**Kick-off: life-size show humanoid for trade fairs**

Our customer is an exhibition agency. Its actors perform live at trade fairs, hidden in a booth, through a robot that copies their movements. It needs three figures a year, and the first should be performing this season. This is a premium product: presence on stage matters more than cost.

The figure stands on one spot. It talks, turns to visitors, waves, bows and holds small props. The actor's suit sends 36 joint angles, from the ankles to the fingers, jaw and eyes. The actor also needs a view from the head and a voice from the body. The agency changes the client's emblem between fairs without opening the body.

**Targets**
- Adult size: 1.65 to 2.05 m tall above the stage floor.
- At most 160 kg, including whatever it stands on.
- The stage floor lies 140 mm above the hall floor. Supports and hidden machinery go below it, within 2 x 2 m. Nothing may be fixed to the hall floor.
- It must not tip over if a drive runs to full force.
- 0.5 kg in each hand, with the arm straight out.
- A shoulder must swing at 180 degrees a second, an elbow at 240.
- An oil leak under the floor must not reach the carpet: catch at least 5 litres.

**Backstage supplies, fixed**
- Oil ISO VG 15 at 69 bar: 12 l/min steadily, 25 l/min for one second. The hoses end in ISO 7241 A couplings: 3/8 in female for pressure, 1/2 in male for return.
- Air at 6 bar.
- 24 V DC, 51 W for the whole figure.

**Safety**
Stop buttons stand at the actor's booth and at the stage's edge. Either must shut off the oil at the figure and, by a separate circuit, stop the pump.

Choice of processes and suppliers is open.

## Design

## What the stage asks of the joints

I budget 4.5 kg for an upper arm, 2.7 kg for a forearm and 0.8 kg for a hand. Held straight out with the prop, the arm loads the shoulder with 9.81 x (4.5 x 0.16 + 2.7 x 0.445 + 0.8 x 0.66 + 0.5 x 0.655) = 27 N m.

The other hard case is a deep bow with both arms out. By the same kind of sum, it puts about 145 N m on the waist, 200 N m on the hip and 245 N m on the ankles. These are estimates until the pieces are weighed.

## Oil, air or current

At 180 degrees a second, one shoulder needs 27 N m x 3.14 rad/s = 85 W. The whole figure may draw 51 W of electrical power, so the body must run on oil.

| Choice | Taken | Alternative | Why it loses |
|---|---|---|---|
| Body drives | oil, 23 axes | electric motors | one shoulder exceeds the electrical supply |
| Fingers | air, 10 axes | oil | the same 72 N at 69 bar needs only 10 mm² of piston, and has no give in a handshake |
| Jaw, eyes | 3 small servos | air | they need position, and hardly any force |
| Legs | rigid tubes, pinned at ankle and hip | legs with knees | the figure never steps; knees add drives that must carry the body |
| Shoulder swing, 135 degrees | rotary vane | cylinder on a crank | at the ends the lever shrinks to 38%; 70 N m then needs a 70 mm crank and 130 mm of stroke, in a chest full of valves |
| Standing safely | outriggers | heavier base | see below |

## Legs that keep the pelvis level

Two parallel tubes, 256 mm apart, form a parallelogram with the hip beam. One cylinder pushes the left leg sideways and the right leg follows. A second rocks both ankles forward and back through a cradle under the deck, on a 190 mm lever. Both cylinders are hidden below the floor.

The tubes are 76.2 x 6.35 mm. A full-force push of 2,168 N on a lever of up to 196 mm gives 425 N m. If one leg took it all in its weakest direction, the stress through its screw and dowel holes would be about 24 MPa. Even tripled at a hole's edge, that is 72 MPa, against a yield of about 205 MPa for 304. The wall is there for threads and stiffness, not strength.

## Not tipping over

With the figure upright, a sway cylinder of 25 mm bore at full force would give 3,387 N x 0.19 m = 644 N m at the ankle. With the body's reaction at ankle height, I estimate 790 N m at the floor. Both sway cylinders therefore have a bore of 20 mm. They push only 2,168 N, which leaves 790 x 2,168 / 3,387 = 506 N m, and their pull still carries the bow.

The deck's own feet reach at most 268 mm behind the ankles: 146 kg x 9.81 x 0.268 = 384 N m, which is too little. Weight alone would take over 192 kg. Four outriggers at 45 degrees, under the stage floor, move the rear feet to 710 mm behind the ankles: 146 x 9.81 x 0.71 = 1,017 N m. That is 2.0 times 506, where 1.5 is usual. Against the larger bore's 790 it would be only 1.29 times, and leaning takes more.

Sideways the pelvis stays level, so the same push moves the body's mass, which I estimate at 1.3 m above the hall floor: 2,168 N x 0.19 / 0.76 x 1.3 m = 705 N m, against 146 x 9.81 x 0.834 = 1,195 N m, which is 1.7 times as much. A 25 mm bore would raise the 705 to 1,100.

## Torque, joint by joint

At 69 bar a 25 mm cylinder pushes 3,387 N and pulls 2,607 N; a 20 mm one, as at ankles and elbows, pushes 2,168 N and pulls 1,821 N. A vane gives pressure x length x (bore² - hub²) / 8, less 5 to 10% for its seals.

| Joint | Needs, N m | Has, N m |
|---|---|---|
| Ankles, forward | 245 | 1,821 N x 180 mm = 328 at the weaker end |
| Hip, full bow | 200 | 4,487 N x 60 mm = 269 |
| Waist bend | 145 | two cylinders x 3,387 N x 55 mm = 373 upright, more when bowed |
| Shoulder forward | 27 | 6.9 x 30 x (63² - 32²) / 8 / 1,000 = 76, rated 70 |
| Shoulder outward | 27 | 3,387 N x 23.8 mm = 81 at the weaker end |
| Upper-arm twist | 8 | 28, rated 25 |
| Elbow | 8 | 1,821 N x 17 mm = 31 with the arm straight |
| Forearm twist | 1 | 6.9 x 22 x (30² - 17²) / 8 / 1,000 = 11.6, rated 8 |
| Wrist | 1 | rated 5 |
| Digit | 4.9 N x 42 mm = 0.2, if one finger holds the prop | rated 0.4, closing |
| Neck nod | 5 | rated 10 |

None of these joints has gears. At waist, wrists and neck, two cylinders work together for one motion and against each other for the other. This gives two axes from one compact cross-piece.

The shoulder's roller bearings are rated at 14.1 kN static. I estimate 8.1 kN with the limb blocked at full force. The hinge pins from ankle to wrist and neck run in PTFE-lined bronze bushes and bear on their ground shanks, never on a thread.

## Fingers that give way

Each digit has an air cylinder of 12.7 mm bore that pulls a short link. A cable curls the outer segment and a spring opens the finger. A proportional valve sets the pressure: part of it balances the spring and sets the curl, and the rest grips.

## Three figures a year: what to make and how

No piece justifies a mould. The body shells need forming patterns, which serve every figure.

| Pieces | Material | Process | What it asks of the shape |
|---|---|---|---|
| Rails, outriggers | steel S235 | sawn, drilled, welded, painted | stock sections |
| Deck, foot plates | steel S235 | laser, then drilled or milled | flat |
| Leg tubes | stainless 304 | sawn, drilled, polished | stock tube |
| Ankle crosses, cradle, hip beam | steel C45 | milled, nickel-plated | few set-ups |
| Arm links, waist yoke, pelvis plate | aluminium 7075-T6 | milled, anodised | slots with cutter radii |
| Vane housings | aluminium 7075-T6 | turned, milled, hard anodised | round outside, chamber cut straight through |
| Vanes, shafts | steel 42CrMo4 | milled, turned | shoulders for bearings |
| Manifolds, spine | aluminium 6061-T6 | milled, drilled | straight galleries |
| Chest, back, pelvis and leg shells | ABS | vacuum-formed, routed | walls that leave the pattern |
| Leg trim plates | aluminium 5052-H32 | laser, some rolled | flat or single curve |
| Shoes, jaw, ears, trim, stays | PA12 | printed | free |
| Face, skull, lenses | resin | printed | free |

The main bought parts are cylinders, servo valves, bearings, the waist's crossed-roller ring, air valves, servos, camera and couplings.

## Hoses that bend with the body

The 23 servo valves sit on five manifolds in base, chest and upper arms, so most work hoses stay short. Main oil hoses, 9 x 6.4 mm, climb behind the right leg. Air, data and the pelvis's own hoses climb behind the left. They loop at the joints, between ties or fittings. At 12 l/min I estimate 8 bar lost on the way to the arms and back, to be tested.

## Building and servicing

1. Ream the feet to the deck on a ground bar, and bond each leg's forks in a jig, so that the pins lie parallel.
2. Fit the cylinder anchor, valves and controller under the deck. Stand the legs, then add cradle, frame and outriggers.
3. Stack hip beam, pelvis, waist and spine.
4. Bench-build the vane drives, then assemble each arm from the shoulder out.
5. Fit the head, lay the lines, flush, bleed and set the sensors' zeros.
6. Hang the shells and slide in the drip tray.

Shells come off with screws, shoes and ears with magnets. Hatches in the deck open over the valves and just ahead of the front cylinder.

## Check against the brief

| Target | Verdict |
|---|---|
| 1.65 to 2.05 m | met: 130 + 760 + 220 + 485 + 259 = 1,854 mm |
| 160 kg | 146 kg estimated; to be weighed |
| Below the floor, 2 x 2 m | met: 1.77 x 1.60 m over the outriggers, free-standing on levelling feet; besides the figure, only screw heads, a fuse cap and hatch covers stand above the deck |
| No tipping | met upright for the sway drives: 1,017 against 506 N m to the rear and 1,195 against 705 sideways; to be tested leaning, and with the hip and waist drives at full force. Their moment at the floor must be worked out first, as the waist's side bend alone gives (3,387 + 2,607) N x 100 mm = 599 N m at the waist; if it is too much, they need smaller bores or the outriggers more length |
| 0.5 kg a hand | drives met: 27 N m against 70 and 81 at the shoulder; grip to be tested |
| 180 and 240 degrees a second | to be tested, one axis at a time; the oil needed, 3.2 and 2.6 l/min, is under half of a valve's 7.5 |
| 5 litres caught | met: 480 x 857 x 20.5 mm = 8.4 litres; the tray runs on 198 mm behind the rear rail, since the couplings with their hose ends reach about 130 mm |
| 36 axes | met: 23 + 10 + 3 |
| View and voice | met in layout: a camera between the eyes, a loudspeaker in the belly |
| Oil supply | couplings met: 3/8 in nipple, 1/2 in coupler; flow with several axes moving to be tested |
| Air at 6 bar | met: the digits are rated at that pressure |
| 51 W | just missed: 24 V x 2.13 A = 51.1 W on estimated currents; the draw must be cut, for instance by holding the shut-off valve's 8 W coil at a lower current, and then measured |
| Stops | met in layout: one channel cuts valve current and shuts the oil inlet, the other goes back to the pump; stopping time to be tested; holding loaded joints after a stop is missed, see below |
| Emblem | met: two screws from outside |
| Premium cost, this season | not costed; no moulds to wait for, but the season isn't shown until suppliers give delivery times |

Trade-offs I accept, save where I name a change:
- The shoulders and elbows of both arms at full speed take about 2 x (2.1 + 3.2 + 2.6) = 16 l/min, more than the steady supply. The accumulator covers a second of it; for longer moves the controller must slow the arms, and that rule has still to be written.
- There are no brakes. After a stop the valves hold the oil, but loaded joints sink slowly. That can trap someone, so the ankle, hip, waist, shoulder and elbow drives must get pilot-operated check valves at their ports, which shut at every stop, and hand valves that let a helper move a joint off anyone it has caught. Room for them has to be found, and a way for their pilot pressure to fall as soon as the oil inlet shuts. The shoulder vanes, which also leak inside, have to be tested for sinking, and need a brake if they do.
- Some joints can reach the body. The controller keeps a hanging arm 8 degrees off the trunk, the thumb off curled fingers and the chin off the collar.
- The tray catches leaks under the deck and at the couplings behind it, not drips from an outstretched arm.

Open points, which the model below doesn't show yet:
- Check valves and hand valves: no release without them.
- Tipping moments of the hip and waist drives, with smaller bores or longer outriggers if they are too much.
- A cut in the electrical draw, to below 51 W.
- The controller's rule that slows the arms in long moves.

design.py (build123d, millimetres) builds the pieces and their assembly, and ends with product, the parts list, where each made piece names the folder of its shop programs. Part 1 of 5:

FILE: design.py
"""Life-size hydraulic show humanoid on its stage base: 23 oil, 10 air and 3 electric axes."""
import math
from bisect import bisect
from collections import defaultdict, namedtuple
from contextlib import contextmanager
from functools import cache
from itertools import accumulate

from build123d import *


X, Y, Z = Vector(1, 0, 0), Vector(0, 1, 0), Vector(0, 0, 1)
BOTH = (1, -1)
SIDES = (("left", 1), ("right", -1))

# ---- Skeleton. Each link has its origin on its joint; at rest the figure stands straight, faces -y and lets its arms hang.
DECK_Z = 140
ANKLE_Z, LEG_X, LEG_LENGTH = 130, 128, 760
WAIST_Z = 220  # above the hip
SHOULDER_X, SHOULDER_Z, NECK_Z = 225, 330, 485  # from the waist pivot
UPPER_ARM, FOREARM = 315, 260

# Range in degrees from rest, degrees a second, rated N m (both ways, over the whole range) and peak N m (at 69 bar in mid-range, the weaker way)
# Pins and links bear the stall on the full piston, up to 1.3 times the peak. A digit is rated closing, at 6 bar; its spring opens it.
AXES = {
    "sway forward": (-5, 5, 20, 300, 345), "sway sideways": (-5, 5, 20, 300, 345), "hip bend": (-10, 25, 60, 200, 290),
    "waist turn": (-40, 40, 90, 80, 120), "waist bend": (-20, 20, 60, 150, 285), "waist side bend": (-15, 15, 60, 150, 590),
    "shoulder forward": (-25, 110, 180, 70, 73), "shoulder outward": (0, 90, 180, 60, 88), "arm twist": (-60, 60, 200, 25, 27),
    "elbow": (0, 115, 240, 30, 58), "forearm twist": (-80, 80, 300, 8, 10.5), "wrist bend": (-50, 50, 300, 5, 24),
    "wrist side bend": (-25, 25, 300, 5, 16), "digit": (0, 80, 300, 0.4, 0.55), "neck turn": (-60, 60, 180, 10, 10.5),
    "neck tilt": (-20, 20, 180, 10, 29), "neck nod": (-25, 25, 180, 10, 24), "jaw": (0, 15, 200, 1, 2), "eye": (-20, 20, 400, 0.1, 0.18),
}
# The controller keeps a hanging arm 8 degrees off the trunk, a turned chin off the collar, and a thumb off curled fingers; the ranges above are each joint's own
POSE = {
    "sway forward": 1, "sway sideways": -2.5, "hip bend": 4, "waist turn": 1, "waist bend": 12, "waist side bend": -7,
    "neck turn": -17, "neck tilt": -13, "neck nod": -8, "jaw": 2, "left eye": 0, "right eye": 0,
    "left shoulder forward": 42, "left shoulder outward": 48, "left arm twist": -20, "left elbow": 58, "left forearm twist": 45,
    "left wrist bend": 3, "left wrist side bend": 0,
    "right shoulder forward": 10, "right shoulder outward": 47, "right arm twist": 13, "right elbow": 64, "right forearm twist": 50,
    "right wrist bend": 48, "right wrist side bend": 7,
}
DIGITS = ("thumb", "index finger", "middle finger", "ring finger", "little finger")
CURL = {"left": (16, 30, 30, 30, 30), "right": (30, 8, 8, 8, 8)}

# ---- Standard parts; cap screws are of class 12.9, button screws 10.9, and all that go into metal are set with medium thread lock
PITCH = {2: 0.4, 2.5: 0.45, 3: 0.5, 4: 0.7, 5: 0.8, 6: 1, 8: 1.25, 10: 1.5}
CLEAR = {2: 2.4, 2.5: 2.9, 3: 3.4, 4: 4.5, 5: 5.5, 6: 6.6, 8: 9, 10: 11}  # ISO 273 medium
CAP_HEAD = {2: (3.8, 1.5), 3: (5.5, 2.5), 4: (7, 3), 5: (8.5, 4), 6: (10, 5), 8: (13, 6)}  # ISO 4762: head, key
BUTTON_HEAD = {3: (5.7, 2), 4: (7.6, 2.5), 5: (9.5, 3), 6: (10.5, 4)}  # ISO 7380: head, key
TAPPING_HEAD = 0.83  # height of a pan head, in diameters
Pivot = namedtuple("Pivot", "thread thread_length head head_height")
PIVOTS = {5: Pivot(4, 7, 9, 4), 8: Pivot(6, 11, 13, 5.5), 10: Pivot(8, 13, 16, 7), 12: Pivot(10, 16, 18, 9)}  # shoulder screws, ISO 7379
LOCK_NUTS = {4: (7, 3.2, 5), 6: (10, 5.2, 7), 8: (13, 6.8, 9.2), 10: (16, 8.4, 11.4)}  # ISO 10511: flats, hexagon, height
BUSHES = {5: (7, 5, 11), 8: (10, 9.5, 15), 10: (12, 9, 18), 12: (14, 9, 20)}  # outside, length, flange; the flange lies inside the fork
# Every pin bears on its ground shank in reamed holes; its thread only keeps it in.
CHEEK, CLEVIS = {5: 4, 8: 8.8, 10: 8.8, 12: 10.8}, {8: 25, 10: 30, 12: 40}  # by pin: thickness of a fork's cheek, width over a cylinder's clevis
TRUNNIONS = {5: (12, 7), 12: (30, 18)}  # hardened pins, ISO 8734: length, and how deep they are pressed in
PIN_PRESS = {5: 4.98, 12: 11.97}  # undersize reamers for the trunnions
SPRING_PINS = {4: (0.8, 0.75, 11.24), 5: (1, 1, 17.54), 8: (1.5, 1.8, 42.76)}  # ISO 8752: wall, taper, kN in double shear; at stall they carry 1.9, 3.8 and 6.1
CIRCLIPS = {12: (11.5, 1, 3.3), 15: (14.3, 1, 3.6), 25: (23.9, 1.2, 4.4)}  # DIN 471: groove, thickness, lugs
BUSH_FLANGE, END_PLAY, SLOT_RADIUS = 1, 0.1, 3.3
LEAD_IN, CLINCH_HOLE, MAGNET_D, MAGNET_H = 0.3, 5.4, 8, 3
TIE_H, TIE_FOOT, TIE_SCREW, TIE_POST, STAY_TIES = 5, 2.5, 8, 22, (54, 68)
RING_CORD, RING_GROOVE, RING_DEPTH = 1.5, 2, 1.25

# Bought servo cylinders, each with a linear potentiometer on its back. Its lead is moulded in; in the pelvis, at the end of the leg's loom,
# it has a sealed M5 screw plug of that length instead
Ram = namedtuple("Ram", "bore rod stroke closed outside pin eye width ball hose grams plug", defaults=[0])
RAMS = {
    "Hip cylinder": Ram(32, 14, 42, 122, 40, 12, 13, 16, 0, 4, (260, 150), 24),
    "Sway cylinder": Ram(20, 8, 52, 112.5, 32, 10, 11, 12, 0, 4, (200, 65)),  # a bigger bore could tip the figure over
    "Short cylinder": Ram(25, 12, 52, 112.5, 32, 10, 11, 12, 0, 4, (170, 100)),
    "Turn cylinder": Ram(25, 12, 64, 130, 32, 10, 11, 12, 0, 4, (195, 115), 24),
    "Waist cylinder": Ram(25, 12, 96, 164, 32, 10, 13, 16, 19, 4, (240, 150)),
    "Elbow cylinder": Ram(20, 8, 58, 113, 27, 8, 9, 10, 0, 4, (135, 55)),
    "Small cylinder": Ram(10, 4, 55, 91, 15, 5, 8, 12, 11, 3, (35, 14)),
}
PORT_SEAT, PORT_BLOCK, LEAD_BOOT = 4.5, 12, 20  # radius of the seat of an M5 fitting; length of the port block; from its rear face to the lead's boot
LEAD_BRIDGE = 4  # height of the tie bridge behind a plug
# Single-vane rotary actuators; torque = pressure x length x (bore^2 - hub^2) / 8, less 5 to 10% for the seals
Vane = namedtuple("Vane", "outside bore hub length plate spigot boss shaft bearing circle bolt bolt_length sunk gap grip pin pin_length axis")
VANES = {
    "Shoulder": Vane(92, 63, 32, 30, 16, 66, 52, 25, "NJ1005", 79, 6, 70, 4, 3, 22, 8, 40, "shoulder forward"),
    "Arm": Vane(58, 37, 20, 34, 19, 40, 39, 15, "NJ202", 49, 4, 80, 0, 5, 22, 5, 40, "arm twist"),
    "Small": Vane(46, 30, 17, 22, 12, 32, 31, 12, "6001V", 39, 3, 55, 0, 4, 14, 4, 30, "forearm twist"),
}
# At stall the oil and a blocked limb together load a bearing with up to 8.1, 4.5 and 2.8 kN. The flanges of the NJ inner rings face outward.
Bearing = namedtuple("Bearing", "bore race outside width kind static")  # race: over the inner ring; static rating in kN
BEARINGS = {
    "NJ1005": Bearing(25, 32, 47, 12, "cylindrical roller bearing", 14.1),
    "NJ202": Bearing(15, 21.4, 35, 11, "cylindrical roller bearing", 10.2),
    "6001V": Bearing(12, 17, 28, 8, "full-complement ball bearing", 3.5),
}
SPIGOT, BOSS, VANE_WIDTH, ABUTMENT, PORT_FLAT, PORT_Y = 5, 2, 7, 8, 2.5, 6.5
# The vane lands flat on a stop in its stator, just past each end of its axis (the neck has the forearm's); the oil passes between stop and hub
OVERTRAVEL, STOP_GAP, OIL_SLOT = 4, 0.5, 4.9
# The bearings stand between the shaft's shoulders and a circlip or spacer, and keep hub and vane off the end plates; seals close every gap.
VANE_PLAY, SHAFT_TAIL, HUB_PLAY, VANE_PRESS, RING_LEAD_IN = 0.15, 5, 0.02, 0.04, (0.45, 1.2)
RIM_RELIEF, BEARING_PRESS = 0.2, 0.01
# A PTFE cap runs round the vane's tip and ends; the cord under it is squeezed 16%.
VANE_SEAL_T, VANE_SEAL_BAND, VANE_CORD, VANE_GROOVE, VANE_GLAND, VANE_CORNER = 3.45, 1.5, 2.5, 3.5, 3.6, 2.5
ABUTMENT_CORD, ABUTMENT_GROOVE, ABUTMENT_GLAND = 4, 5, 3.4  # against the hub, squeezed 15%
# A PTFE ring bears on each end of the hub, on an O-ring squeezed 20%. It is tight in a recess of the hub's own diameter, so no oil gets round it.
HUB_SEAL, HUB_SEAL_T, HUB_SEAL_PRESS, HUB_CORD, HUB_RECESS = 1.5, 1.2, 0.03, 1, 1.85
CORD_END = 0.25  # how far a cut cord is pressed against what it ends on
# The angle sensor reads a magnet in the shaft's tail across an air gap; nothing touches.
SENSOR_D, SENSOR_H, SENSOR_DEPTH, SENSOR_LEAD = 16, 7, 13, 7
SENSOR_LEDGE, SENSOR_EAR_T, SENSOR_SCREWS = 8.5, 1, (-11, 11)
CARRIER_D, CARRIER_H, CARRIER_COLLAR = 8, 3, (10, 0.5)

# ---- Base: the middle of the stage only
BASE, BASE_Y, DECK_T = 660, -40, 9.53
RAIL_H, RAIL_W, RAIL_T = 101.6, 38.1, 6.35
RAIL_SCREWS, RAIL_HOLE_Y, RAIL_FOOT_X = (-240, 0, 240), 22, 280
# Four outriggers lie under the stage's floor. Their feet right the figure with 1,000 N m or more; a sway drive at stall upsets it with 506, or 705 sideways.
OUTRIGGER, OUTRIGGER_WALL, OUTRIGGER_CORNER, OUTRIGGER_ANGLE = 50.8, 3.175, 6.35, 45
OUTRIGGER_Y, OUTRIGGER_REACH, OUTRIGGER_END = 255, 700, 740
OUTRIGGER_FLANGE, OUTRIGGER_SCREWS = (136, 96), [(s * 52, t * 34) for s in BOTH for t in BOTH]
TRAY_W, TRAY_L, TRAY_RIM, TRAY_FRONT, TRAY_T, TRAY_SCREWS = 480, 860, 22, 56, 1.52, [(s * 150, 44) for s in BOTH]  # it stands on the floor, reaches under the coupled hose ends, and draws out to the front
HATCH, HATCH_Y, HATCH_LAP, HATCH_T, HATCH_SCREW_X = (240, 80), 245, 8, 1.9, 130
# Along the rear rail: place, thread, piece, nut. Pressure and return differ in size and gender, and can't be swapped
Inlet = namedtuple("Inlet", "x thread piece nut")
INLETS = {
    "pressure": Inlet(-105, 16, "Pressure nipple", "Panel nut M16"), "return": Inlet(-55, 22, "Return coupler", "Bulkhead nut M22"),
    "air": Inlet(0, 16, "Air coupling", "Panel nut M16"), "socket": Inlet(70, 16, "Panel socket", "Panel nut M16"),
    "remote": Inlet(135, 16, "Stop loop socket", "Panel nut M16"), "stop": Inlet(200, 22, "Stop button", "Panel nut M22"),
}
PANEL_NUT, PANEL_TAIL, OIL_TAIL, OIL_THREAD = 5, 18, 24, 12
SHUT_OFF, SHUT_OFF_COIL, FILTER_LENGTH, CHECK_LENGTH = (28, 40), (32, 22, 62), 45, 50  # body: square, length; coil: diameter, place along the body, reach
FUSE_AT, FUSE_TAIL = (165, 235), 34  # it is changed from above the deck
FOOT_T = 19.05
FOOT_BOLTS = [(s * 42, y) for s in BOTH for y in (-115, -65, 35)]
FOOT_CHEEK_Y, FOOT_CHEEK_DOWELS, FOOT_DOWELS = (-23, 2), (-36, 15), [(-42, -90), (38, 52)]
SERVICE_Y, DECK_TIE_Y = 60, 77
BASE_MANIFOLD_AT, BASE_BOARD_AT = (0, 150), (200, 150)

# ---- Legs and pelvis
ANKLE_HALF, BEAM_HALF, BEAM_END = 30, 18, 158
SWAY_LEVER, SWAY_ANCHOR_X, SWAY_HORN_Y, SWAY_ANCHOR_Y, TAIL_FRONT = 190, -7, -62, -197, -4
CRADLE_T, CRADLE_H = 20, 30
CRADLE_SCREWS = (-10, 10)
TUBE_D, TUBE_WALL, TUBE_END, PLUG_LENGTH = 76.2, 6.35, 38, 32
PLUG_SCREWS, PLUG_DOWELS, PLUG_SCREW_Z = (45, 135, 225, 315), (0, 180), 56
PLUG_DOWEL, TUBE_GAP = (6, 16), 0.5  # the sawn tube stops short of the forks' shoulders, so that the jig alone places the forks
HIP_LEVER, HIP_ANCHOR = (65, -15), (88, 118)
PELVIS_Z, PELVIS_T, PELVIS_BOSS = 62, 14, 2
PELVIS_TIE, PLATE_TIE_X, PLATE_TIE_Z = (76, 33), (96, -52), 84
PELVIS_CHEEK_Y, PELVIS_CHEEK_DOWELS = (-24, 0, 24), (-12, 12)
HIP_BRACKET_X, HIP_BRACKET_SPAN, HIP_BRACKET_SCREWS = (23, 45), 60, [(34, 64), (34, 94)]
RING_BORE, RING_D, RING_H, RING_RACE, RING_INNER, RING_OUTER = 35, 95, 15, 66, 45, 83  # bolted crossed roller bearing
RING_Z = PELVIS_Z + PELVIS_T + PELVIS_BOSS
CRANK, CRANK_T, CRANK_BOSS, RING_LIP, TURN_ANCHOR = 47, 11, 12, 3, (162, -40)
TURN_BRACKET_SCREWS = [(104, -18), (143, -18)]
POST_D, POST_BORE, POST_CIRCLE, POST_SEAT, POST_DOWEL = 50, 16, 32, 1.5, 6

# ---- Trunk
WAIST_HALF, YOKE_TOP, YOKE_BOTTOM = 30, -26, -46
WAIST_RAM_X, WAIST_RAM_Y, WAIST_RAM_LOW, WAIST_RAM_HIGH = 100, -55, -36, 178
SPINE_HALF, SPINE_BACK, SPINE_TOP, BAR_LIP = 14, 30.9, 378, 8
CHEST_BAR_SCREWS = [(s * 7, WAIST_RAM_HIGH + t * 8) for s in BOTH for t in BOTH]
BACK_PLATE, BACK_PLATE_T, BACK_PLATE_SCREWS = (270, 77, 262), 3.04, (104, 152, 182)
NECK_SEAT_H, NECK_SEAT_D, NECK_SEAT_SCREW = 16, 54, 21
STATIONS, OUTER_STATIONS, STATION = (-2, -1, 0, 1, 2), (-2, -1, 1, 2), 17
MANIFOLD_L, MANIFOLD_T, MANIFOLD_H, VALVE_Y = 92, 30, 45, 16
GALLERIES, GALLERY_D, MAIN_PORT = ((8.5, -16), (19.5, -36)), 7, (10, 8, 1)  # return and pressure: y, z; their ports are M10 x 1, 8 deep, to ISO 9974
PORT_CIRCLE, VALVE_PORT, WORK_PORT_Z = 10, 3, (-7, -17)  # a valve's four face ports; the two work ports, M5
TRANSFER_D, TRANSFER_SOCKET = 12, 10
MANIFOLD_HOLES, MANIFOLD_HOLE_Z = [k * STATION / 2 for k in (-3, -1, 1, 3)], -26.5
VALVE_D, VALVE_H, VALVE_FOOT, VALVE_SCREWS, VALVE_PIN = 15, 62, (16, 27, 6), (-10.5, 10.5), (5, -9)
CHEST_MANIFOLD_AT, ARM_MANIFOLD_Z = (74, 150), -200
BOARD, BOARD_T, BOARD_HOLES, STANDOFF = (110, 84), 1.6, [(s * 50, t * 37) for s in BOTH for t in BOTH], 8
CHEST_BOARD_X, CHEST_BOARD_Z = 74, (126, 216)
SOCKETS = {"J1": (1.5, -35), "J2": (30.5, -35), "J3": (-10, 35), "J4": (-26, -35), "J5": (14, 35), "J6": (34, 35)}  # bus in, bus out, coils, sensors, outputs, servos
BUS = ("+24V", "GND", "RUN", "CANH", "CANL", "VIDEO1", "VIDEO2", "SCREEN", "VOICE1", "VOICE2")
SERVO_RAILS = {"+5VA": (1, 1.5), "+5VB": (0.3, 0.5), "+5VC": (0.3, 0.5), "+5VD": (0.1, 0.2)}  # for jaw, eyes and camera: amps drawn, and held by its resettable fuse
STRIP, STRIP_VALVE_Y, COIL_PINS_Y, COIL_SOCKET_Y = (86, 21), -3, 0.3, 5.5
STRIP_HOLES = [(k * STATION, -6.2) for k in (-2, 2)]
LAMP_BOARD, LAMP_HOLES = (96, 18), (-14, 14)
TONGUE_Y, TONGUE_SCREWS = -100, (172, 184)

# ---- Arms
ARM_HALF, SHOULDER_RING, OUTWARD_LEVER, OUTWARD_ANCHOR = 15, 22, (-21.5, -26.5), (-135, -40)
ARM_FLANGE = (-54, -76)
ELBOW_HALF, ELBOW_LEVER, ELBOW_ANCHOR, HUMERUS_BACK = 12.5, (-14.5, -29), (-30, -175), 19
ELBOW_FLANGE = (-49, -66)
CROSS_HALF = 11
WRIST_BALL, WRIST_ANCHOR = (-28, 16.5, 0), (-22, 16.5, 118)
AIR_VALVE_Z, AIR_VALVE_SCREWS, COVER_SCREWS = 86, (66, 106), (44, 122)
PALM_X, PALM_T, PALM_SCREWS = 9, 3.04, [(s * 6, -29) for s in BOTH]
KNUCKLES = [(-33, -100, 4), (-11, -104, 1), (11, -102, -2), (33, -96, -6)]  # y, z, splay
THUMB_AT, THUMB_SPLAY = (-23, -87, -57), 42
FINGER_HALF, PHALANX_HALF, FINGER_SLOT, FINGER_PIN = 5.5, 8.5, 2.5, 2.5
RAIL_BACK, RAIL_FRONT, FINGER_SCREWS = 7, -1.5, (-50, -35)
PROXIMAL, MIDDLE, TIP = 42, 30, 26
FINGER_LEVER, SPRING_PIN, AIR_SEAT, AIR_LUG = (6.25, -7.5), (-3.2, 3.8), (-30, -9), 6
AIR_BORE, AIR_STROKE, AIR_LENGTH, AIR_ROD_EYE = 12.7, 12.7, 30, 15.75
AIR_PORT = (10.2, -10)  # at the nose, facing back along the barrel: x, z
AIR_BANK, AIR_BANK_BASE, AIR_BANK_STACK = (20, 32, 50), 10, 30  # deep, wide, long; thickness of its base; length of its valves
FINGER_LINK, FINGER_LINK_T = 8, 1.52
# The spring pulls 14 to 36 N, which 0.5 to 1.7 bar balances: the valve's pressure sets the curl, and what is over grips.
SPRING_WIRE, SPRING_D, SPRING_COILS, SPRING_FREE = 0.9, 4.8, 32, 35
TENDON, TENDON_R, TENDON_Y, TENDON_STEP, TENDON_HOLE = 0.7, 5, 4.9, 4.3, 5.8

# ---- Neck and head
NECK_BALL, NECK_ANCHOR, NECK_YOKE_T = (31.5, 26, -32), (26.5, 30, 86), 17
MAST_TOP, CARRIER_SCREWS, SKULL_STAY_SCREWS = 140, (96, 108), (118, 132)
EYE_AT, EYE_R, EYE_SERVO_Z = (39, -113, 122), 20, 100
JAW_AT, JAW_ARM = (-42, 68), 26
EYE_LAMP_AT = (0, -82, 124)
CAMERA_AT, CAMERA, CAMERA_NOSE, CAMERA_HOLE = (0, -133, 134), 14, 9.7, 5  # the front of its cube; the lens's tip lies 1 behind the face's skin

# ---- Skin. Rows are the inside of each shell: height, half width, depth, fullness (2 is an ellipse).
WALL, TRIM_T, PLATE_T, BOND, PAINT_T = 2.4, 1.6, 1.21, 0.16, 0.08
CHEST_ROWS = [(10, 150, 124, 2.4), (60, 168, 136, 2.6), (130, 178, 139, 2.8), (195, 180, 138, 2.8), (230, 181, 149, 2.8), (275, 183, 152, 2.7),
              (330, 186, 138, 2.7), (375, 188, 110, 2.8), (405, 187, 80, 3), (424, 160, 52, 3), (436, 110, 28, 2.6), (440, 62, 14, 2.2)]
BACK_ROWS = [(40, 164, 96, 3.2), (130, 178, 106, 3.4), (230, 181, 114, 3.3), (300, 184, 114, 3), (365, 188, 98, 2.9), (405, 187, 70, 3),
             (424, 160, 46, 3), (436, 110, 26, 2.6), (440, 62, 14, 2.2)]
PELVIS_ROWS = [(-68, 150, 98, 2), (-20, 178, 122, 2.1), (25, 198, 134, 2.3), (70, 208, 140, 2.5), (110, 204, 140, 2.5), (135, 200, 134, 2.6), (165, 184, 118, 2.6)]
SEAT_ROWS = [(-40, 170, 100, 2.4), (25, 198, 124, 2.6), (70, 208, 130, 2.7), (110, 204, 130, 2.7), (135, 200, 128, 2.7), (165, 184, 120, 2.7)]
SEAM = 1  # half the gap between a front and a back shell
# Trim lines seen from the front, left half from the bottom up: x, z, corner radius
CHEST_TRIM = [(72, 22, 90), (128, 68, 30), (210, 62), (210, 240), (159, 262, 30), (157, 372, 30), (210, 412), (210, 460), (84, 460), (78, 402, 30), (36, 386, 60)]
BACK_TRIM = [(70, 76, 60), (210, 60), (210, 240), (159, 262, 30), (157, 372, 30), (210, 412), (210, 460), (84, 460), (78, 396, 40)]
PELVIS_TRIM = [(36, -58, 45), (108, 8, 60), (230, 22), (230, 150), (135, 156, 40), (85, 136, 60)]
SEAT_TRIM = [(60, -30, 60), (130, 12, 60), (230, 22), (230, 150), (120, 152, 40), (70, 140, 60)]
COLLAR_OUTLINE = [(17, 352, 16), (30, 326, 30), (86, 316, 40), (112, 282, 20), (122, 250, 8), (152, 268, 12), (152, 374, 34), (182, 400, 5), (176, 413, 5), (140, 427, 60), (88, 436, 4), (82, 398, 32), (36, 380, 22)]
COLLAR_STRIP_Y, COLLAR_STRIP_H = -64, 3  # the raised band over the shoulder: its front edge and height
BELT_OUTLINE = [(0.2, 56), (34, 58, 60), (104, 102, 90), (230, 116), (230, 140), (104, 124, 200), (50, 126, 100), (0.2, 127)]
V_RIDGE = (18, 70, 115, 5)  # height in the middle, rise, half span, how far it stands out
BADGE, BELLY, BUCKLE = (194, 92, 268), (196, 116, 92), (92, 42, 95)  # width, height, z
RIM, BEZEL_T, BEZEL_STEP, LENS_T, BADGE_FLOOR, BUCKLE_RIM = 13, 8, 2.5, 5, 4.6, 5
TRIM_SCREWS = {"collar": [(34, 348), (140, 284), (140, 376)], "lens": [(64, BELLY[2] + s * 22) for s in BOTH]}  # the left half's
CHEST_MOUNTS = [(s * x, z) for s in BOTH for x, z in ((112, 160), (58, 268))]
BACK_MOUNTS = [(s * x, z) for s in BOTH for x, z in ((60, 183), (90, 320))]
PELVIS_MOUNTS = [(s * x, z) for s in BOTH for x, z in ((120, 50), (24, 95))]
SEAT_MOUNTS = [(s * x, z) for s in BOTH for x, z in ((120, 45), (120, 110))]
CHEST_STAY_SCREWS, BACK_STAY_SCREWS, PELVIS_STAY_X, PELVIS_EDGE, STAY_D = (217, 257), (200, 244), 92, 40, 14
Greave = namedtuple("Greave", "z lean radius flank rows trim plate rivets mounts side_plates")
GREAVE_BACK, GREAVE_INNER = 55, -58
GREAVES = {  # rows: height, reach of the inner wing, flare of the cuff
    "thigh": Greave(384, 3, 62, 62, [(-10, 64, 0), (90, 68, 0), (220, 78, 0), (320, 84, 0), (362, 86, 3)],
                    [(62, -14, 7), (112, 190), (85, 352, 5), (-110, 340), (-110, 130), (-34, 70, 60), (24, 48, 50)],
                    [(2, 84, 30), (34, 110, 60), (52, 250, 120), (46, 304, 22), (-4, 300, 56), (-54, 232, 80), (-52, 130, 70), (-34, 88, 30)],
                    [(36, 272), (-38, 226), (-28, 112), (18, 116)], (145, 240),
                    [[(26, 26, 3), (88, 136, 6), (90, 250, 3), (36, 128, 20)]]),
    "shin": Greave(10, 0, 56, 72, [(-10, 68, 8), (12, 66, 6), (48, 60, 0), (200, 65, 0), (290, 67, 0), (360, 69, 0)],
                   [(-95, 0), (72, 0, 6), (68, 50, 40), (90, 230), (74, 300, 40), (56, 356, 8), (22, 308, 50), (-25, 292, 60), (-95, 302)],
                   [(-30, 62, 22), (34, 62, 22), (48, 170, 150), (46, 278, 22), (0, 276, 40), (-50, 200, 70), (-48, 110, 120)],
                   [(32, 252), (-36, 190), (-24, 82), (24, 82)], (125, 220),
                   [[(14, 236, 4), (64, 206, 4), (56, 282, 20), (18, 322, 4)], [(14, 80, 4), (44, 70, 4), (66, 196, 4), (14, 226, 4)]]),
}
SADDLE_ANGLE, SADDLE_T = -42, 4
SHOE_ROWS = [(-218, 22, 20, 2.2), (-208, 44, 34, 2.5), (-180, 62, 46, 2.8), (-140, 69, 62, 2.7), (-95, 72, 100, 2.5), (-50, 74, 122, 2.8),
             (10, 75, 124, 3.2), (55, 70, 118, 3), (82, 54, 100, 2.8), (94, 26, 64, 2.4)]  # y, half width, height, fullness
SHOE_WALL, SHOE_SPLIT, SOLE_H = 3, 30, 12
SHOE_MAGNETS = {"front": [(s * 59, -58) for s in BOTH] + [(0, -190)], "heel": [(s * 54, 62) for s in BOTH]}  # they hold it to the steel deck; their bosses straddle the foot plate
SHOE_PLATE = [(27, 14, 6), (27, 105, 20), (-72, 104, 40), (-106, 70, 60), (-136, 14, 6)]
HEAD_Y, HEAD_WALL = -35, 2.5
HEAD_ROWS = [(20, 66, 92, 70, 2.3), (50, 82, 101, 96, 2.4), (90, 92, 105, 108, 2.4), (135, 97, 104, 110, 2.35), (175, 93, 96, 103, 2.25),
             (208, 76, 78, 84, 2.15), (230, 46, 50, 52, 2), (238, 13, 15, 15, 2)]  # z, half width, to the front, to the back, fullness
FACE_TRIM = [(-170, 26), (-100, 38, 80), (-48, 68, 20), (-32, 70), (-32, 150), (-60, 250), (-170, 250)]  # y, z
SKULL_TRIM = [(-46, 138, 10), (20, 152, 60), (110, 160), (110, 280), (-150, 280), (-128, 216), (-78, 192, 50)]
NAPE_TRIM = [(-31, 72), (36, 70, 20), (50, 44, 6), (110, 50), (110, 166), (42, 160, 6), (24, 112, 10), (-8, 116, 8), (-14, 152, 4), (-31, 150)]
CREST_ROWS = [(-128, 12, 206, 232), (-120, 23, 198, 248), (-80, 27, 202, 259), (-30, 25, 212, 257), (20, 20, 198, 237), (60, 12, 170, 194)]  # y, half width, bottom, top
MASK = (80, 54, 64, -97, 102)  # half sizes along x, y, z; middle y, z
MASK_RIM = (160, 134, 92, 4.5)  # width, height, z, radius of the bead
BROW_BANDS = [(-24, 120, 36, 5), (-14, 120, 33, 3.5)]  # the arches along the skull cap's front edge: y and z of their ends, forward lean, radius of the bead
TEMPLE, TEMPLE_D = (-88, 165), 16  # y, z of the two windows that the eye lamp lights
EAR, EAR_RING = (22, 30, 42, 88, -38, 98), (32, 44, 3, 21.5)  # the ring: width, height, band, how far it stands from the ear's middle
JAW_ROWS = [(-12, 32, 82, 30, 2.3), (-4, 46, 92, 40, 2.4), (20, 64, 97, 60, 2.4), (45, 79, 96, 80, 2.4), (64, 84, 96, 90, 2.4)]
JAW_LIP, JAW_LIP_H = [(-170, 9), (-97, 21, 80), (-62, 42, 4), (-70, 56), (-170, 56)], 1.5
JAW_TRIM = [(-170, -30), (-102, -20), (-42, 36, 10), (-36, 60, 5), (-50, 60, 5), (-100, 31, 80), (-170, 19)]
FACE_MOUNTS, NAPE_MOUNTS, SKULL_MOUNTS = [(-42, 88), (-42, 110)], [(s * 30, 122) for s in BOTH], [(s * 46, y) for s in BOTH for y in (-36, 18)]


# ================================================================ sketches and features
def rounded(corners):
    """A face from corners (u, v) or (u, v, radius)."""
    points, runs = [Vector(*c[:2]) for c in corners], []
    for k, (corner, p) in enumerate(zip(corners, points)):
        a, b = (points[k - 1] - p).normalized(), (points[(k + 1) % len(points)] - p).normalized()
        radius, half = corner[2] if len(corner) > 2 else 0, math.radians(a.get_angle(b)) / 2
        back = radius / math.tan(half)
        runs.append((p + a * back, p + (a + b).normalized() * (radius / math.sin(half) - radius), p + b * back) if radius else (p,))
    edges = []
    for run, following in zip(runs, runs[1:] + runs[:1]):
        edges += [Edge.make_three_point_arc(*run)] if len(run) == 3 else []
        edges += [Edge.make_line(run[-1], following[0])] if (run[-1] - following[0]).length > 1e-6 else []
    return Face(Wire(edges))


def symmetric(corners):
    """A face from its half at positive u."""
    return rounded([*corners, *((-c[0], *c[1:]) for c in reversed(corners))])


def block(u0, u1, v0, v1, radius=0):
    return rounded([(u0, v0, radius), (u1, v0, radius), (u1, v1, radius), (u0, v1, radius)])


def disc(d, u=0, v=0):
    return Face(Wire.make_circle(d / 2, Plane((u, v, 0))))


def oval(width, height, v=0):
    return Face(Wire([Edge.make_ellipse(width / 2, height / 2, Plane((0, v, 0)))]))


def lobes(*circles):
    """The face inside a belt that runs anticlockwise round circles (u, v, radius); it passes a negative radius on the other side."""
    lines = []
    for (u0, v0, r0), (u1, v1, r1) in zip(circles, circles[1:] + circles[:1]):
        angle = math.atan2(v1 - v0, u1 - u0) - math.acos((r0 - r1) / math.hypot(u1 - u0, v1 - v0))
        out = Vector(math.cos(angle), math.sin(angle))
        lines.append((Vector(u0, v0) + out * r0, Vector(u1, v1) + out * r1, angle))
    edges = []
    for k, (u, v, r) in enumerate(circles):
        (_, start, before), (end, onward, after) = lines[k - 1], lines[k]
        middle = before + ((after - before) % math.tau - math.tau * (r < 0)) / 2
        edges += [Edge.make_three_point_arc(start, (u + r * math.cos(middle), v + r * math.sin(middle)), end)] if r else []
        edges.append(Edge.make_line(end, onward))
    return Face(Wire(edges))


def filleted_foot(u0, u1, v, radius):
    """The root of a wall between u0 and u1 that stands on v."""
    reach = radius + 0.5
    return rounded([(u0 - reach, v - 1), (u1 + reach, v - 1), (u1 + reach, v), (u1, v, radius), (u1, v + reach), (u0, v + reach), (u0, v, radius), (u0 - reach, v)])


def hexagon(flats):
    return rounded([polar(flats / math.sqrt(3), a) for a in range(0, 360, 60)])


def polar(radius, angle):
    return radius * math.cos(math.radians(angle)), radius * math.sin(math.radians(angle))


def circle_of(d, count=4, start=45, z=0):
    return [(*polar(d / 2, start + k * 360 / count), z) for k in range(count)]


def prism(axis, face, a, b):
    """A face drawn in (y, z), (x, z) or (x, y), drawn out along "x", "y" or "z" from a to b."""
    plane, way = {"x": (Plane.YZ, X), "y": (Plane.XZ, Y), "z": (Plane.XY, Z)}[axis]
    return Solid.extrude(Pos(way * a) * (plane * face), way * (b - a))


def pad(axis, face, a, b):
    add(prism(axis, face, a, b))


def cut(axis, face, a=-500, b=500):
    add(prism(axis, face, a, b), mode=Mode.SUBTRACT)


def trim(axis, face):
    add(prism(axis, face, -900, 900), mode=Mode.INTERSECT)


def turned(*profile):
    """A solid of revolution about z from corners (radius, z)."""
    return Solid.revolve(Plane.XZ * rounded(profile), 360, Axis.Z)


def spot(point, z=Z, x=None):
    return Plane(origin=point, z_dir=z, x_dir=x).location


def sink(kind, points, along, d, depth, pitch=0):
    """Holes that start at points and run along a direction. A seat is reamed, and has a flat floor."""
    core, deeper = {"tap": (d - pitch, 3 * pitch), "ream": (d - 0.1, 1), "seat": (d - 0.2, 0.5)}.get(kind, (d, 0))
    depth -= deeper * (kind == "seat")
    mouth = [(d / 2 + LEAD_IN, -0.5), (d / 2 + LEAD_IN, 0), (d / 2, LEAD_IN)] if kind in ("ream", "seat") and d >= 4 else [(d / 2, -0.5)]
    pilot = [(core / 2, depth), (core / 2, depth + deeper)] if deeper else []
    tool = turned((0, -0.5), *mouth, (d / 2, depth), *pilot, (0, depth + deeper + 0.3 * core * (kind not in ("flat", "seat"))))
    add([spot(p, along) * tool for p in points], mode=Mode.SUBTRACT)


def drill(points, along, d, depth):
    sink("drill", points, along, d, depth)


def counterbore(points, along, d, depth):
    sink("flat", points, along, d, depth)


def ream(points, along, d, depth):
    sink("ream", points, along, d, depth)


def tap(points, along, d, depth, pitch=None):
    sink("tap", points, along, d, depth, pitch or PITCH[d])


def cheeks(half, pin):
    """Inner and outer face of the cheek beside a piece of that half width."""
    inner = half + END_PLAY + BUSH_FLANGE
    return inner, inner + CHEEK[pin]


def pin_bore(at, axis, pin, width=None):
    """Reamed right through a hub, or through both lugs of a clevis."""
    width = width or CLEVIS[pin]
    ream([Vector(at) + axis * width / 2], -axis, pin, width)


def pin_seat(at, way, pin):
    """A clevis with no room for a nut: the shoulder is let into the far lug, and the thread lies behind it."""
    mouth, p = Vector(at) + way * CLEVIS[pin] / 2, PIVOTS[pin]
    sink("seat", [mouth], -way, pin, CLEVIS[pin])
    tap([mouth], -way, p.thread, CLEVIS[pin] + p.thread_length + 2)


def bush_seats(axis, half, pin, at=(0, 0, 0)):
    """One bore, reamed in line through both cheeks."""
    pin_bore(at, axis, BUSHES[pin][0], 2 * cheeks(half, pin)[1])


def vane_length(v):
    return 2 * v.plate + v.length


def far_end(v):
    return Pos(0, 0, vane_length(v)) * Rot(180, 0, 0)


def vane_pocket(v, place):
    """Register for a vane actuator's boss, room for its circlip, and the ledge and seat of its angle sensor."""
    r, room = v.boss / 2, v.boss / 2 - 1.5
    add(place * turned((0, 0), (r, 0), (r, -BOSS - 0.5), (room, -BOSS - 0.5), (room, -SENSOR_LEDGE), (SENSOR_D / 2, -SENSOR_LEDGE), (SENSOR_D / 2, -SENSOR_DEPTH), (0, -SENSOR_DEPTH)), mode=Mode.SUBTRACT)
    tap([(place * Pos(x, 0, -SENSOR_LEDGE)).position for x in SENSOR_SCREWS], -normal_of(place), 2, 4.7)


def vane_hub(v, mouth, along, across, half, through=0):
    """Sliding bore for a vane shaft. The hole of its spring pin is finished through both, with the hub pushed home on the spacer.
    The pin goes in and out by a clamp that bears on the hub alone; its slot lies in the line of the load."""
    ream([mouth], along, v.shaft, through or v.grip + 0.5)
    ream([Vector(mouth) + along * v.grip / 2 + across * half], -across, v.pin, 2 * half)


# ================================================================ sculpted surfaces
def even(rows, count=24):
    """Rows at even steps, on curves that pass through the given ones and never overshoot."""
    steps = [math.hypot(b[0] - a[0], max(abs(v - u) for u, v in zip(a[1:], b[1:]))) for a, b in zip(rows, rows[1:])]
    rates = [[(v - u) / h for u, v in zip(a, b)] for a, b, h in zip(rows, rows[1:], steps)]
    slopes = [rates[0], *([2 * p * q / (p + q) if p * q > 0 else 0 for p, q in zip(a, b)] for a, b in zip(rates, rates[1:])), rates[-1]]
    starts, out = [0, *accumulate(steps)], []
    for i in range(count):
        s = i * starts[-1] / (count - 1)
        k = min(bisect(starts, s), len(steps)) - 1
        t, h = (s - starts[k]) / steps[k], steps[k]
        out.append([(1 + 2 * t) * (1 - t) ** 2 * a + t * (1 - t) ** 2 * h * p + t * t * (3 - 2 * t) * b + t * t * (t - 1) * h * q
                    for a, b, p, q in zip(rows[k], rows[k + 1], slopes[k], slopes[k + 1])])
    return out


def arch(half, height, fullness, lean=0.0, count=20):
    """Points (across, up) at even steps over a half oval whose sides lean in."""
    fine = []
    for k in range(401):
        c, rise = math.cos(k * math.pi / 400), math.sin(k * math.pi / 400) ** (2 / fullness) if 0 < k < 400 else 0
        fine.append(complex((half - lean * height * rise) * math.copysign(abs(c) ** (2 / fullness), c), height * rise))
    run = [0, *accumulate(abs(b - a) for a, b in zip(fine, fine[1:]))]
    spots = [(bisect(run, s) - 1, s) for s in (run[-1] * k / count for k in range(1, count))]
    points = [fine[0], *(fine[i] + (fine[i + 1] - fine[i]) * (s - run[i]) / (run[i + 1] - run[i]) for i, s in spots), fine[-1]]
    return [(p.real, p.imag) for p in points]


def bow(points):
    """A spline, closed by its chord."""
    points = [Vector(p) for p in points]
    ends = [points[1] - points[0], points[-1] - points[-2]]
    return Wire([Edge.make_spline(points, ends, parameters=list(range(len(points))), scale=False), Edge.make_line(points[-1], points[0])])


def hoop(points):
    return Wire([Edge.make_spline([Vector(p) for p in points], periodic=True, parameters=list(range(len(points) + 1)))])


def v_ridge(x, z):
    low, rise, span, height = V_RIDGE
    line = low + rise * math.sin(min(abs(x) / span, 1) * math.pi / 2) ** 2
    return height * math.exp(-((z - line) / 20) ** 2)


def greave_section(g, z, wing, flare):
    """Inner wing, round front and flat outer flank of a left leg shell."""
    radius = g.radius + flare
    front = [Vector(*polar(radius, GREAVE_INNER + (g.flank - GREAVE_INNER) * k / 10 - 90)) for k in range(11)]
    end, knee = Vector(-wing, GREAVE_BACK), front[0] - Vector(*polar(0.9 * (wing + front[0].X), GREAVE_INNER))
    inner = Edge.make_bezier(end, knee, front[0])
    flank = Vector(*polar((GREAVE_BACK - front[-1].Y) / math.sin(math.radians(g.flank)), g.flank))
    return [(p.X, p.Y, z) for p in [*(inner @ (k / 7) for k in range(7)), *front, *(front[-1] + flank * k / 6 for k in range(1, 7))]]


@cache
def sections(name):
    """The sections of the pattern over which a shell is formed."""
    if name in GREAVES:
        return [greave_section(GREAVES[name], *row) for row in even(GREAVES[name].rows)]
    rows, way = {"chest": (CHEST_ROWS, -1), "back": (BACK_ROWS, 1), "pelvis": (PELVIS_ROWS, -1), "seat": (SEAT_ROWS, 1)}[name]
    return [[(x, way * (y + (name == "pelvis") * v_ridge(x, z) * y / depth), z) for x, y in arch(half, depth, fullness, 0.07, 28)]
            for z, half, depth, fullness in even(rows, 36 if name in ("chest", "back") else 22)]


def skin_of(solid):
    return solid.faces().filter_by(GeomType.BSPLINE).sort_by(SortBy.AREA)[-1]


@cache
def pattern_face(name):
    return skin_of(Solid.make_loft([bow(s) for s in sections(name)]))


def hit(face, point, way):
    """Where a ray from a point inside meets a face: a place whose z points outward."""
    at, normal = max(face.find_intersection_points(Axis(point, way)), key=lambda found: found[0].dot(way))
    return spot(at, normal if normal.dot(way) > 0 else -normal)


def normal_of(place):
    return Plane(place).z_dir


@cache
def layer(name, low, high):
    """The solid between two distances from a pattern."""
    face, steps = pattern_face(name) if name != "shoe" else skin_of(shoe_body(0)), [k / 40 for k in range(41)]
    grid = [[(face.position_at(u, v), face.normal_at(u, v)) for u in steps] for v in steps]
    inner, outer = (Shell.make_loft([Wire([Edge.make_spline([p + n * off for p, n in row], parameters=steps)]) for row in grid]).face() for off in (low, high))
    rims = [Face.make_surface_from_curves(a, b) for a, b in zip(inner.edges(), outer.edges())]
    return Solid(Shell([inner, outer, *rims]))


@cache
def mounts(name):
    """Where the screws of a formed shell meet its inside."""
    if name in GREAVES:
        return [hit(pattern_face(name), (0, -4, z), way) for way in (-Y, -X) for z in GREAVES[name].mounts]
    points, way = {"chest": (CHEST_MOUNTS, -Y), "back": (BACK_MOUNTS, Y), "pelvis": (PELVIS_MOUNTS, -Y), "seat": (SEAT_MOUNTS, Y)}[name]
    return [hit(pattern_face(name), (x, 0, z), way) for x, z in points]


def screw_holes(places, wall=WALL, d=4):
    for place in places:
        drill([(place * Pos(0, 0, wall)).position], -normal_of(place), d, wall + 1)


def strut(a, b, d=10):
    return Solid.make_cylinder(d / 2, (Vector(b) - a).length, Plane(origin=a, z_dir=Vector(b) - a))


def posts(places, roots=None, length=20, d=9):
    """Screw posts under a shell, each on a strut from its root."""
    r = d / 2 + 1.5
    for k, place in enumerate(places):
        if roots:
            add(strut(roots[k], (place * Pos(0, 0, r - length)).position, d))
        add(place * turned((0, -0.08), (3, -0.08), (r, 3 - r), (r, -length), (0, -length)))


def post_pilots(places):
    for place in places:
        drill([place.position], -normal_of(place), 2.8, 12)


def bead(places, radius):
    """A round rib through places on a skin, a third of its radius sunk."""
    points = [(place * Pos(0, 0, -radius / 3)).position for place in places]
    ways = [b - a for a, b in zip([points[0], *points], [*points[1:], points[-1]])]
    return Solid.make_loft([Wire.make_circle(radius, Plane(p, way.cross(way.cross(normal_of(place))), way)) for p, way, place in zip(points, ways, places)])


def ellipsoid(a, b, c, at):
    """Its poles lie on z."""
    return Pos(at) * Solid.make_sphere(1).rotate(Axis.Z, 90).transform_geometry(Matrix([[a, 0, 0, 0], [0, b, 0, 0], [0, 0, c, 0], [0, 0, 0, 1]]))


def mirrored(shape):
    with BuildPart() as piece:
        add(shape.mirror(Plane.YZ))
    return piece.part


def mirror_place(place, s):
    p, n = place.position, normal_of(place)
    return place if s > 0 else spot((-p.X, p.Y, p.Z), (-n.X, n.Y, n.Z))


# ================================================================ bought parts
def revolved(*profile, key=0, top=0):
    with BuildPart() as piece:
        add(turned(*profile))
        if key:
            cut("z", hexagon(key), top - 0.55 * key, top + 1)
    return piece.part


def shank(d, length):
    return (0, -length), (0.4 * d, -length), (d / 2, 0.1 * d - length), (d / 2, 0)


@cache
def make_cap_screw(d, length):
    head, key = CAP_HEAD[d]
    return revolved(*shank(d, length), (head / 2, 0), (head / 2, d), (0, d), key=key, top=d)


@cache
def make_button_screw(d, length):
    head, key = BUTTON_HEAD[d]
    return revolved(*shank(d, length), (head / 2, 0), (head / 2, 0.12 * d), (0.45 * d, 0.55 * d), (0, 0.55 * d), key=key, top=0.55 * d)


@cache
def make_tapping_screw(d, length):
    return revolved((0, -length), (0.1 * d, -length), (d / 2, 0.8 * d - length), (d / 2, 0), (0.95 * d, 0), (0.95 * d, 0.48 * d), (0.64 * d, TAPPING_HEAD * d), (0, TAPPING_HEAD * d))


@cache
def make_shoulder_screw(d, length):
    p = PIVOTS[d]
    top = length + p.head_height
    return revolved(*shank(p.thread, p.thread_length), (d / 2 - 0.2, 0), (d / 2, 1), (d / 2, length), (p.head / 2, length), (p.head / 2, top), (0, top), key=d / 2, top=top)


@cache
def make_bush(d):
    outside, length, flange = BUSHES[d]
    bore, end = d / 2 + 0.02, BUSH_FLANGE - length
    return revolved((bore, end), (outside / 2, end), (outside / 2, 0), (flange / 2, 0), (flange / 2, BUSH_FLANGE), (bore, BUSH_FLANGE))


@cache
def make_lock_nut(d):
    flats, body, height = LOCK_NUTS[d]
    with BuildPart() as nut:
        pad("z", hexagon(flats), 0, body)
        pad("z", disc(0.9 * flats), body, height)
        cut("z", disc(d))
    return nut.part


@cache
def make_magnet():
    return revolved((0, 0), (MAGNET_D / 2, 0), (MAGNET_D / 2, MAGNET_H), (0, MAGNET_H))


@cache
def make_clinch_nut():
    return revolved((2, -0.9), (CLINCH_HOLE / 2, -0.9), (CLINCH_HOLE / 2, 0), (3.95, 0), (3.95, 2), (2, 2))


@cache
def make_dowel(d, length):
    return revolved((0, 0), (0.4 * d, 0), (d / 2, 0.1 * d), (d / 2, length - 0.1 * d), (0.4 * d, length), (0, length))


@cache
def make_spring_pin(d, length):
    """As fitted; it runs down -z, and its slot faces -y."""
    wall, taper, _ = SPRING_PINS[d]
    with BuildPart() as pin:
        with Locations((0, 0, -length / 2)):
            Cylinder(d / 2, length)
            chamfer(pin.edges().filter_by(GeomType.CIRCLE), taper, 0.5 * wall)
            Cylinder(d / 2 - wall, length, mode=Mode.SUBTRACT)
        with Locations((0, -d / 2, -length / 2)):
            Box(0.12 * d, d, length, mode=Mode.SUBTRACT)
    return pin.part


@cache
def make_o_ring(bore, cord=RING_CORD):
    with BuildPart() as ring:
        Torus((bore + cord) / 2, cord / 2)
    return ring.part


@cache
def make_bearing_ring(number, outer):
    bore, race, outside, width, *_ = BEARINGS[number]
    r, m = race / 2 + 0.05 * outer, width / 2
    seat = (outside if outer else bore) / 2
    return revolved((seat, 0), (r, 0), (r, m - 1), (r + 1, m), (r, m + 1), (r, width), (seat, width))


def make_waist_ring(outer):
    r, m, gap = RING_RACE / 2, RING_H / 2, 0.25 if outer else -0.25
    seat, v = (RING_D if outer else RING_BORE) / 2, 4.2 + 0.05 * outer
    with BuildPart() as ring:
        add(turned((seat, 0), (r + gap, 0), (r + gap, m - v + gap), (r + v, m), (r + gap, m + v - gap), (r + gap, RING_H), (seat, RING_H)))
        drill(circle_of(RING_OUTER if outer else RING_INNER, 8, 22.5), Z, CLEAR[4] if outer else 4, RING_H)
        if outer:
            counterbore(circle_of(RING_OUTER, 8, 22.5), Z, 8, 4.4)
    return ring.part


def ram_ports(r):
    """The face of a cylinder's port block: x, height of the two M5 oil ports, their y, and height of the sensor's lead, which lies on the block."""
    z = r.outside / 2 + 4
    return r.eye + 4, z, 3.5 + r.hose / 2, z + PORT_SEAT + 1.2 + LEAD_BRIDGE * bool(r.plug)


def ram_eye(r, reach, neck):
    half = r.ball * 0.18 if r.ball else r.width / 2 - END_PLAY
    pad("y", lobes((0, 0, r.eye), (reach, 0, neck)), -half, half)
    add(Solid.make_sphere(r.ball / 2 + 0.02, Plane.XZ) if r.ball else prism("y", disc(r.pin + 0.04), -20, 20), mode=Mode.SUBTRACT)


@cache
def make_barrel(name):
    """The rear eye lies on the origin, its pin along y; the rod leaves along +x."""
    r = RAMS[name]
    x0, port_z, port_y, lead_z = ram_ports(r)
    x1, pot, half = r.closed - r.eye - (11 if r.pin == 8 else 7), 2.5 * r.hose, port_y + PORT_SEAT
    pot_z, boot, top = (r.outside + pot) / 2 - 1, x0 + LEAD_BOOT + r.plug, port_z + PORT_SEAT
    with BuildPart() as barrel:
        pad("x", hexagon(r.outside) if r.pin == 8 else disc(r.outside), x0, x1)
        ram_eye(r, x0, r.outside / 4)
        pad("x", symmetric([(port_y + 1, 0), (half, port_z - 3, 2), (half, top, 2)]), x0, x0 + PORT_BLOCK)
        pad("x", disc(pot, 0, pot_z), x0 + PORT_BLOCK, x1 - 4)
        if r.plug:
            pad("x", lobes((0, lead_z, 3.5), (0, pot_z, 3.5)), boot, boot + 14)
            cut("x", disc(5, 0, lead_z), boot, boot + 5)
            pad("y", Pos(x0 + PORT_BLOCK / 2, top) * (block(-4, 4, 0, LEAD_BRIDGE) - block(-2, 2, 0, LEAD_BRIDGE / 2)), -3, 3)
        else:
            pad("x", lobes((0, lead_z, 2.5), (0, pot_z, 2.5)), boot + 4, boot + 14)
            pad("x", disc(3.2, 0, lead_z), boot, boot + 4)
        cut("x", disc(r.bore), x0 + 4, x0 + 4 + r.stroke + r.bore / 3)
        cut("x", disc(r.rod + 0.06), x0 + 5, x1)
    return barrel.part


@cache
def make_rod(name):
    r = RAMS[name]
    piston = ram_ports(r)[0] + 4 - r.closed
    with BuildPart() as rod:
        pad("x", disc(r.bore - 0.06), piston, piston + r.bore / 3)
        pad("x", disc(r.rod), piston, -r.eye - 4)
        if r.pin >= 10:
            pad("x", block(-r.rod / 2.2, r.rod / 2.2, -r.rod / 2 - 2, r.rod / 2 + 2, 1), -r.eye - 6.5, -r.eye - 3)  # load cell
        ram_eye(r, -r.eye - 4, r.rod * 0.3)
    return rod.part


@cache
def make_ball(name):
    r = RAMS[name]
    with BuildPart() as ball:
        Sphere(r.ball / 2)
        Cylinder(r.pin / 2 + 1, r.width - END_PLAY)
        cut("z", disc(r.pin + 0.05))
    return ball.part


@cache
def make_finger_barrel():
    """The shoulder behind its threaded nose lies at z = 0. Air enters at the nose and draws the rod in; the blind cap breathes."""
    r, low, (x, z) = AIR_BORE / 2, 3 - AIR_LENGTH, AIR_PORT
    high = low + 4 + AIR_STROKE
    with BuildPart() as barrel:
        add(turned((0, -AIR_LENGTH), (7.25, -AIR_LENGTH), (7.25, -1.6), (5.6, 0), (3, 0), (3, 10), (0, 10)))
        pad("z", block(0, x + 2.8, -3.5, 3.5, 2), z, z + 7)
        cut("z", disc(2 * r), low, high)
        cut("z", disc(3.06), low, 10)
        cut("z", disc(1.5, x), z, z + 5)  # port
        cut("x", disc(1.2, 0, z + 4), r - 3, x)  # duct
        cut("z", disc(1.5, r - 2.5), high, z + 5)
        cut("z", disc(1), -AIR_LENGTH, low)  # breather
    return barrel.part


@cache
def make_finger_rod():
    r, low, fork = AIR_BORE / 2 - 0.03, 3 - AIR_LENGTH, AIR_ROD_EYE - 5
    with BuildPart() as rod:
        add(turned((0, low), (r, low), (r, low + 4), (1.5, low + 4), (1.5, fork), (2.5, fork), (2.5, AIR_ROD_EYE + 2.5), (0, AIR_ROD_EYE + 2.5)))
        cut("z", block(-3, 3, -FINGER_LINK_T / 2 - END_PLAY, FINGER_LINK_T / 2 + END_PLAY), AIR_ROD_EYE - 3)
        cut("y", disc(FINGER_PIN, 0, AIR_ROD_EYE))
    return rod.part


def spring_reach(curl):
    """From the knuckle to the spring's pin in the middle segment."""
    return (Pos(PROXIMAL, 0) * Rot(0, curl, 0) * Pos(SPRING_PIN[0], 0, SPRING_PIN[1])).position

@cache
def make_finger_spring(curl):
    length, r, hook = spring_reach(curl).length, SPRING_D / 2, FINGER_PIN / 2 + SPRING_WIRE
    with BuildPart() as spring:
        add(turned((r - SPRING_WIRE, 3), (r, 3), (r, length - 3), (r - SPRING_WIRE, length - 3)))
        for eye, root in ((0, 4), (length, length - 4)):
            pad("y", lobes((0, eye, hook), (0, root, hook)) - disc(FINGER_PIN + 0.04, 0, eye), -SPRING_WIRE / 2, SPRING_WIRE / 2)
    return spring.part


@cache
def make_angle_sensor():
    ledge = SENSOR_DEPTH - SENSOR_LEDGE
    with BuildPart() as case:
        pad("z", disc(SENSOR_D - 0.08), 0, SENSOR_H)
        pad("z", lobes(*((x, 0, 2.5) for x in SENSOR_SCREWS)) - [disc(CLEAR[2], x) for x in SENSOR_SCREWS], ledge, ledge + SENSOR_EAR_T)
    return case.part


@cache
def make_sensor_magnet():
    """In an aluminium carrier, which keeps it off the steel; its pole mark is set toward the vane."""
    r, (collar, thick) = CARRIER_D / 2 - 0.02, CARRIER_COLLAR
    return revolved((0, -thick), (collar / 2, -thick), (collar / 2, 0), (r, 0), (r, CARRIER_H - LEAD_IN), (r - LEAD_IN, CARRIER_H), (0, CARRIER_H))


@cache
def make_circlip(d):
    groove, thickness, lugs = CIRCLIPS[d]
    with BuildPart() as clip:
        pad("z", disc(groove + lugs, 0, lugs / 8), 0, thickness)
        pad("z", disc(groove + 2 * lugs) & block(-1.5 * lugs, 1.5 * lugs, -d, 0), 0, thickness)
        cut("z", disc(groove) + block(-lugs / 2, lugs / 2, -d, 0))
    return clip.part


def plain_ring(bore, outside, height):
    return revolved((bore / 2, 0), (outside / 2, 0), (outside / 2, height), (bore / 2, height))


@cache
def make_bearing_spacer(size):
    v = VANES[size]
    return plain_ring(v.shaft + 0.1, v.shaft + 4, v.gap - BOSS)


@cache
def make_servo_valve():
    """It stands on its port face, whose four O-rings come with it. Its top has the coil's socket, and a thread for what plugs in."""
    (wide, long, foot), r = VALVE_FOOT, VALVE_D / 2
    with BuildPart() as valve:
        pad("z", block(-wide / 2, wide / 2, -long / 2, long / 2, 3), 0, foot)
        add(turned((0, foot), (r, foot), (r, VALVE_H - 0.5), (r - 0.5, VALVE_H), (0, VALVE_H)))
        pad("z", disc(1.9, *VALVE_PIN), -2, 0)
        drill([(0, y, foot) for y in VALVE_SCREWS], -Z, CLEAR[3], foot)
        counterbore(circle_of(PORT_CIRCLE, start=0), Z, VALVE_PORT, foot)
        cut("z", Pos(0, COIL_PINS_Y - STRIP_VALVE_Y) * block(-2.8, 2.8, -1.5, 1.5), VALVE_H - 9, VALVE_H)
        cut("z", disc(3, 0, STRIP_HOLES[0][1] - STRIP_VALVE_Y), VALVE_H - 6, VALVE_H)
    return valve.part


@cache
def make_port_plug():
    return revolved(*shank(MAIN_PORT[0], 6.5), (7, 0), (7, 4.5), (0, 4.5), key=5, top=4.5)


@cache
def make_air_valve_bank():
    deep, wide, long = AIR_BANK
    with BuildPart() as bank:
        pad("x", block(-wide / 2, wide / 2, -long / 2, long / 2, 2), 0, AIR_BANK_BASE)
        for k in STATIONS:
            pad("x", block(6.2 * k - 2.9, 6.2 * k + 2.9, -AIR_BANK_STACK / 2, AIR_BANK_STACK / 2), AIR_BANK_BASE, deep)
        drill([(AIR_BANK_BASE, 0, z - AIR_VALVE_Z) for z in AIR_VALVE_SCREWS], -X, CLEAR[3], AIR_BANK_BASE)
    return bank.part


def servo_case(half, back, front, height, ears, holes, hole):
    """The output stands on the origin and points up."""
    with BuildPart() as case:
        pad("z", block(-back, front, -half, half, 1), -height, 0)
        pad("z", block(holes[0][0] - hole, holes[-1][0] + hole, -half, half, 1), -ears, 2.5 - ears)
        add(turned((0, -8.05), (4.05, -8.05), (4.05, -4.95), (2.43, -4.95), (2.43, 0), (0, 0)), mode=Mode.SUBTRACT)
        drill([(*p, 2.5 - ears) for p in holes], -Z, hole, 2.5)
    return case.part


@cache
def make_eye_servo():
    return servo_case(6, 6, 17, 27, 11, [(-8.5, 0), (19.5, 0)], 2.4)


@cache
def make_eye_servo_shaft():
    return revolved((0, -8), (4, -8), (4, -5), (2.4, -5), (2.4, 0), (2.3, 0), (2.3, 4), (0, 4))


def make_jaw_servo():
    return servo_case(10, 10, 30, 37, 10, [(x, y) for x in (-14, 34) for y in (-5, 5)], 3.4)


def make_jaw_servo_horn():
    with BuildPart() as horn:
        add(turned((0, -8), (4, -8), (4, -5), (2.4, -5), (2.4, 0.5), (10, 0.5), (10, 5), (0, 5)))
        for x, y, _ in circle_of(14, 2, 0):
            cut("z", disc(3, x, y), 0, 5)
    return horn.part


def camera_nose(play=0):
    """The conical pinhole lens, along z from the front of the cube."""
    return turned((0, 0), (5 + play, 0), (5 + play, CAMERA_NOSE - 5), (1 + play, CAMERA_NOSE), (0, CAMERA_NOSE))


def make_camera():
    with BuildPart() as camera:
        pad("y", block(-CAMERA / 2, CAMERA / 2, -CAMERA / 2, CAMERA / 2, 1), 0, CAMERA)
        add(spot((0, 0, 0), -Y) * camera_nose())
    return camera.part


def make_loudspeaker():
    return revolved((0, -17), (13, -17), (13, -10), (25, -3), (28.5, -3), (28.5, 0), (26, 0), (7, -7), (0, -5))


def make_insert():
    return revolved((2, -8), (2.5, -8), (2.5, 0), (2, 0))


@cache
def make_standoff():
    with BuildPart() as standoff:
        pad("z", hexagon(5.5), 0, STANDOFF)
        pad("z", disc(3), -5, 0)
        cut("z", disc(3), STANDOFF - 6, STANDOFF)
    return standoff.part


@cache
def make_nut(d, flats, height):
    with BuildPart() as nut:
        pad("z", hexagon(flats), 0, height)
        cut("z", disc(d))
    return nut.part


@cache
def make_levelling_foot(height):
    return revolved((0, 0), (25, 0), (25, 6), (10, 16), (5, 16), (5, height), (0, height))


def outrigger_section(inset=0):
    half = OUTRIGGER / 2 - inset
    return block(-half, half, -half, half, OUTRIGGER_CORNER - inset)


@cache
def make_tube_plug():
    with BuildPart() as plug:
        pad("z", outrigger_section(), 0, 5)
        pad("z", outrigger_section(OUTRIGGER_WALL) - outrigger_section(OUTRIGGER_WALL + 2), -17, 0)
    return plug.part
